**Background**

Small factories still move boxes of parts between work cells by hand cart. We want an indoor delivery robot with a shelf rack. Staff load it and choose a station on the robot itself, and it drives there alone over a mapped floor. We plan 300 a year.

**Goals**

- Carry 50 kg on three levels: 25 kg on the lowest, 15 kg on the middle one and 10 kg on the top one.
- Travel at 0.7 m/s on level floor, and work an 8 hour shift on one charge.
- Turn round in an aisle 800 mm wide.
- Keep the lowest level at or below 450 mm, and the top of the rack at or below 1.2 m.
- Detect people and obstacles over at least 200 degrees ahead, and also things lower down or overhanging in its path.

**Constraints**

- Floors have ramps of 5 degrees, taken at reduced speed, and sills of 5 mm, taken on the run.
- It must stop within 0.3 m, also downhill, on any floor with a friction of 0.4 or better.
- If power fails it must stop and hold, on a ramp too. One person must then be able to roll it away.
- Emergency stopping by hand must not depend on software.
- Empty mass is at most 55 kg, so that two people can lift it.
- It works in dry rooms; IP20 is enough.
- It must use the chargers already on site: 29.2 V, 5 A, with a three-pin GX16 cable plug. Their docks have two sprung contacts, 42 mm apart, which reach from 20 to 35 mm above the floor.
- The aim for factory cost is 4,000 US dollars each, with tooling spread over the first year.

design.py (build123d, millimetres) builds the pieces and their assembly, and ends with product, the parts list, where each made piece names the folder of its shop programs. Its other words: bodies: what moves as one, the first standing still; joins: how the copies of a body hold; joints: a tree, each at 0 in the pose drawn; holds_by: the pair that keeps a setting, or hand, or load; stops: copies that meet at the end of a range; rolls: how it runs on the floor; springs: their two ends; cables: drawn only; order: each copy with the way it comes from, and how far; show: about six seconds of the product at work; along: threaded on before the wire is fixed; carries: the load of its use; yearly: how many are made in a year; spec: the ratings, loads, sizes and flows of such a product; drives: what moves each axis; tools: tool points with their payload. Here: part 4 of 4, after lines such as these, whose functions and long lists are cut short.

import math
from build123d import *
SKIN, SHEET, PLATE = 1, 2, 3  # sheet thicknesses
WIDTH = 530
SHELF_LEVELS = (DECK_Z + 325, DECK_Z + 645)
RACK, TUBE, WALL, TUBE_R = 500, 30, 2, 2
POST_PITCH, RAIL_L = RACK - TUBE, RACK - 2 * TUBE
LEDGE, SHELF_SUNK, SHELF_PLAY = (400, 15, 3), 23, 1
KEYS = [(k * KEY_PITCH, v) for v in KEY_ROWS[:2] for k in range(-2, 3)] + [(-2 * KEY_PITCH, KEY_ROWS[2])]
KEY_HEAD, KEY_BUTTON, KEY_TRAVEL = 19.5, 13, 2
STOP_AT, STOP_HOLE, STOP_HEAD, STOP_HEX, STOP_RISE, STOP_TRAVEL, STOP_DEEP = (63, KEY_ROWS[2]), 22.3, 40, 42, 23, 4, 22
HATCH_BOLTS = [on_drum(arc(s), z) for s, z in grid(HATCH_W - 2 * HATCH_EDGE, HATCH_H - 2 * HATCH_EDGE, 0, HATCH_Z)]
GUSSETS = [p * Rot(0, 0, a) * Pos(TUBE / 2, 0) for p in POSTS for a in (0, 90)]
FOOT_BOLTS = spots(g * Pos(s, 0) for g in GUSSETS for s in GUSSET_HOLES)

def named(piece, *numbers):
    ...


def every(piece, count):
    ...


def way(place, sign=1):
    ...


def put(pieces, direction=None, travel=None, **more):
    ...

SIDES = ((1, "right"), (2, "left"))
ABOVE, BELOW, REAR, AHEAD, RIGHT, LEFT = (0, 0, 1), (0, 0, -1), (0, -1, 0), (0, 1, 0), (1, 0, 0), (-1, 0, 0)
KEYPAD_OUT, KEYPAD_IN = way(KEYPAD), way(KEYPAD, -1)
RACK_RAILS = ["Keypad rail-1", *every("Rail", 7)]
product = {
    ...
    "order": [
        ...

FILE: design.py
        {"group": "rack", "steps": [
            put("Post-1"), put(RACK_RAILS[::4], RIGHT, 30), put("Post-2", RIGHT, 30), put(RACK_RAILS[1::2], AHEAD, 30), put(named("Post", 3, 4), AHEAD, 30), put(RACK_RAILS[2::4], AHEAD, 40),
            put(every("Post cap", 4), ABOVE, 10), put(every("Ledge", 8), ABOVE, 40), put(every("Foot bracket", 8), BELOW, 70),
            *[put(named("Bracket rivet", 2 * k + 1, 2 * k + 2), way(g * Rot(0, 90, 0)), 60) for k, g in enumerate(GUSSETS)],
            put("Keypad back-1", ABOVE, 40), put(every("Keypad rivet", 5), AHEAD, 30), put("Cable bush-6", KEYPAD_IN, 20),
            put(named("Cord grip", 1, 2), path=[[0, 20, 0], [0, 0, 60]]), put(named("Cord grip", 3, 4), AHEAD, 20),
            put("Middle shelf-1", path=[[0, 40, 3], [0, 0, 40], [0, RACK, 0]], turn={"at": [0, SHELF_PLAY - RAIL_L / 2, SHELF_LEVELS[0] - SHELF_SUNK - SHEET], "axis": [1, 0, 0], "angle": 5}),
            put("Shelf-1", ABOVE, 40)]},
        put("@rack", ABOVE, 30),
        *[put(named(piece, *[k + 1 for k, (x, y) in enumerate(FOOT_BOLTS) if x * u + y * v > RAIL_L / 2]), path=[[0, 0, 80], [60 * u, 60 * v, 0]])
          for piece in ("Foot washer", "Foot screw, thread lock") for u, v in ((1, 0), (0, 1), (-1, 0), (0, -1))],
        {"group": "figures", "steps": [put("Keypad board-1"), put(["Display-1", "Display bars-1"], KEYPAD_OUT, 10), put("Fault lamp-1", KEYPAD_OUT, 10)]},
        {"group": "keypad", "steps": [
            put("Keypad case-1"), put(every("Weld stud", 4), KEYPAD_IN, 40),
            *[put([f"Key body-{n}", f"Key button-{n}"], KEYPAD_OUT, 30) for n in range(1, len(KEYS) + 1)], put(every("Key nut", len(KEYS)), KEYPAD_IN, 40),
            put(["Keypad stop body-1", "Keypad stop button-1"], KEYPAD_OUT, 30), put("Keypad stop nut-1", KEYPAD_IN, 40),
            put("@figures", KEYPAD_IN, 50), put(every("Keypad standoff", 4), KEYPAD_IN, 30)]},
        put("@keypad", KEYPAD_OUT, 40), put(every("Keypad screw", 4), KEYPAD_IN, 20),
        put("Keypad plug-1", path=[[-14, 0, 0], [0, -90, 0]]),  # through the button panel's opening
        {"group": "panel", "steps": [put("Button panel-1"), put("Button well-1", AHEAD, 30), put(["Deck stop body-1", "Deck stop button-1"], REAR, 60), put("Deck stop nut-1", AHEAD, 30)]},
        put("@panel", REAR, 60), put(every("Panel screw", 4), REAR, 20),
        # Battery and fuses come last, through the hatch.
        put("Battery-1", REAR, 380), put(every("Battery screw", 2), REAR, 130), put("Battery plug-1", REAR, 140),
        put(["Main fuse-1", "Charge fuse-1", "Logic fuse-1"], path=[[0, 0, 65], [0, -80, 0]]),
        put("Hatch-1", REAR, 40), *[put(f"Hatch screw-{n}", way(place), 20) for n, place in enumerate(HATCH_BOLTS, 1)],
    ],
    "show": [
        {"move": {"key 6": KEY_TRAVEL}, "seconds": 0.3}, {"move": {"key 6": 0}, "light": True, "seconds": 0.3},
        {"move": {"roll": 700}, "seconds": 2.2},
        {"move": {"key 7": KEY_TRAVEL}, "seconds": 0.3}, {"move": {"key 7": 0}, "seconds": 0.3},
        {"move": {"roll": 1200}, "seconds": 1.8},
        {"move": {"keypad stop": STOP_TRAVEL}, "seconds": 0.3}, {"move": {"keypad stop": 0}, "seconds": 0.5},
    ],
    "spec": {"size": [WIDTH, None, SHELF_LEVELS[1]], "grams": 40000, "ip": 20, "volts": 25.6, "watts": 60, "run_hours": 8,
             "loads": [{"joint": f"{side} wheel", "newton_metres": 12} for _, side in SIDES]},
}
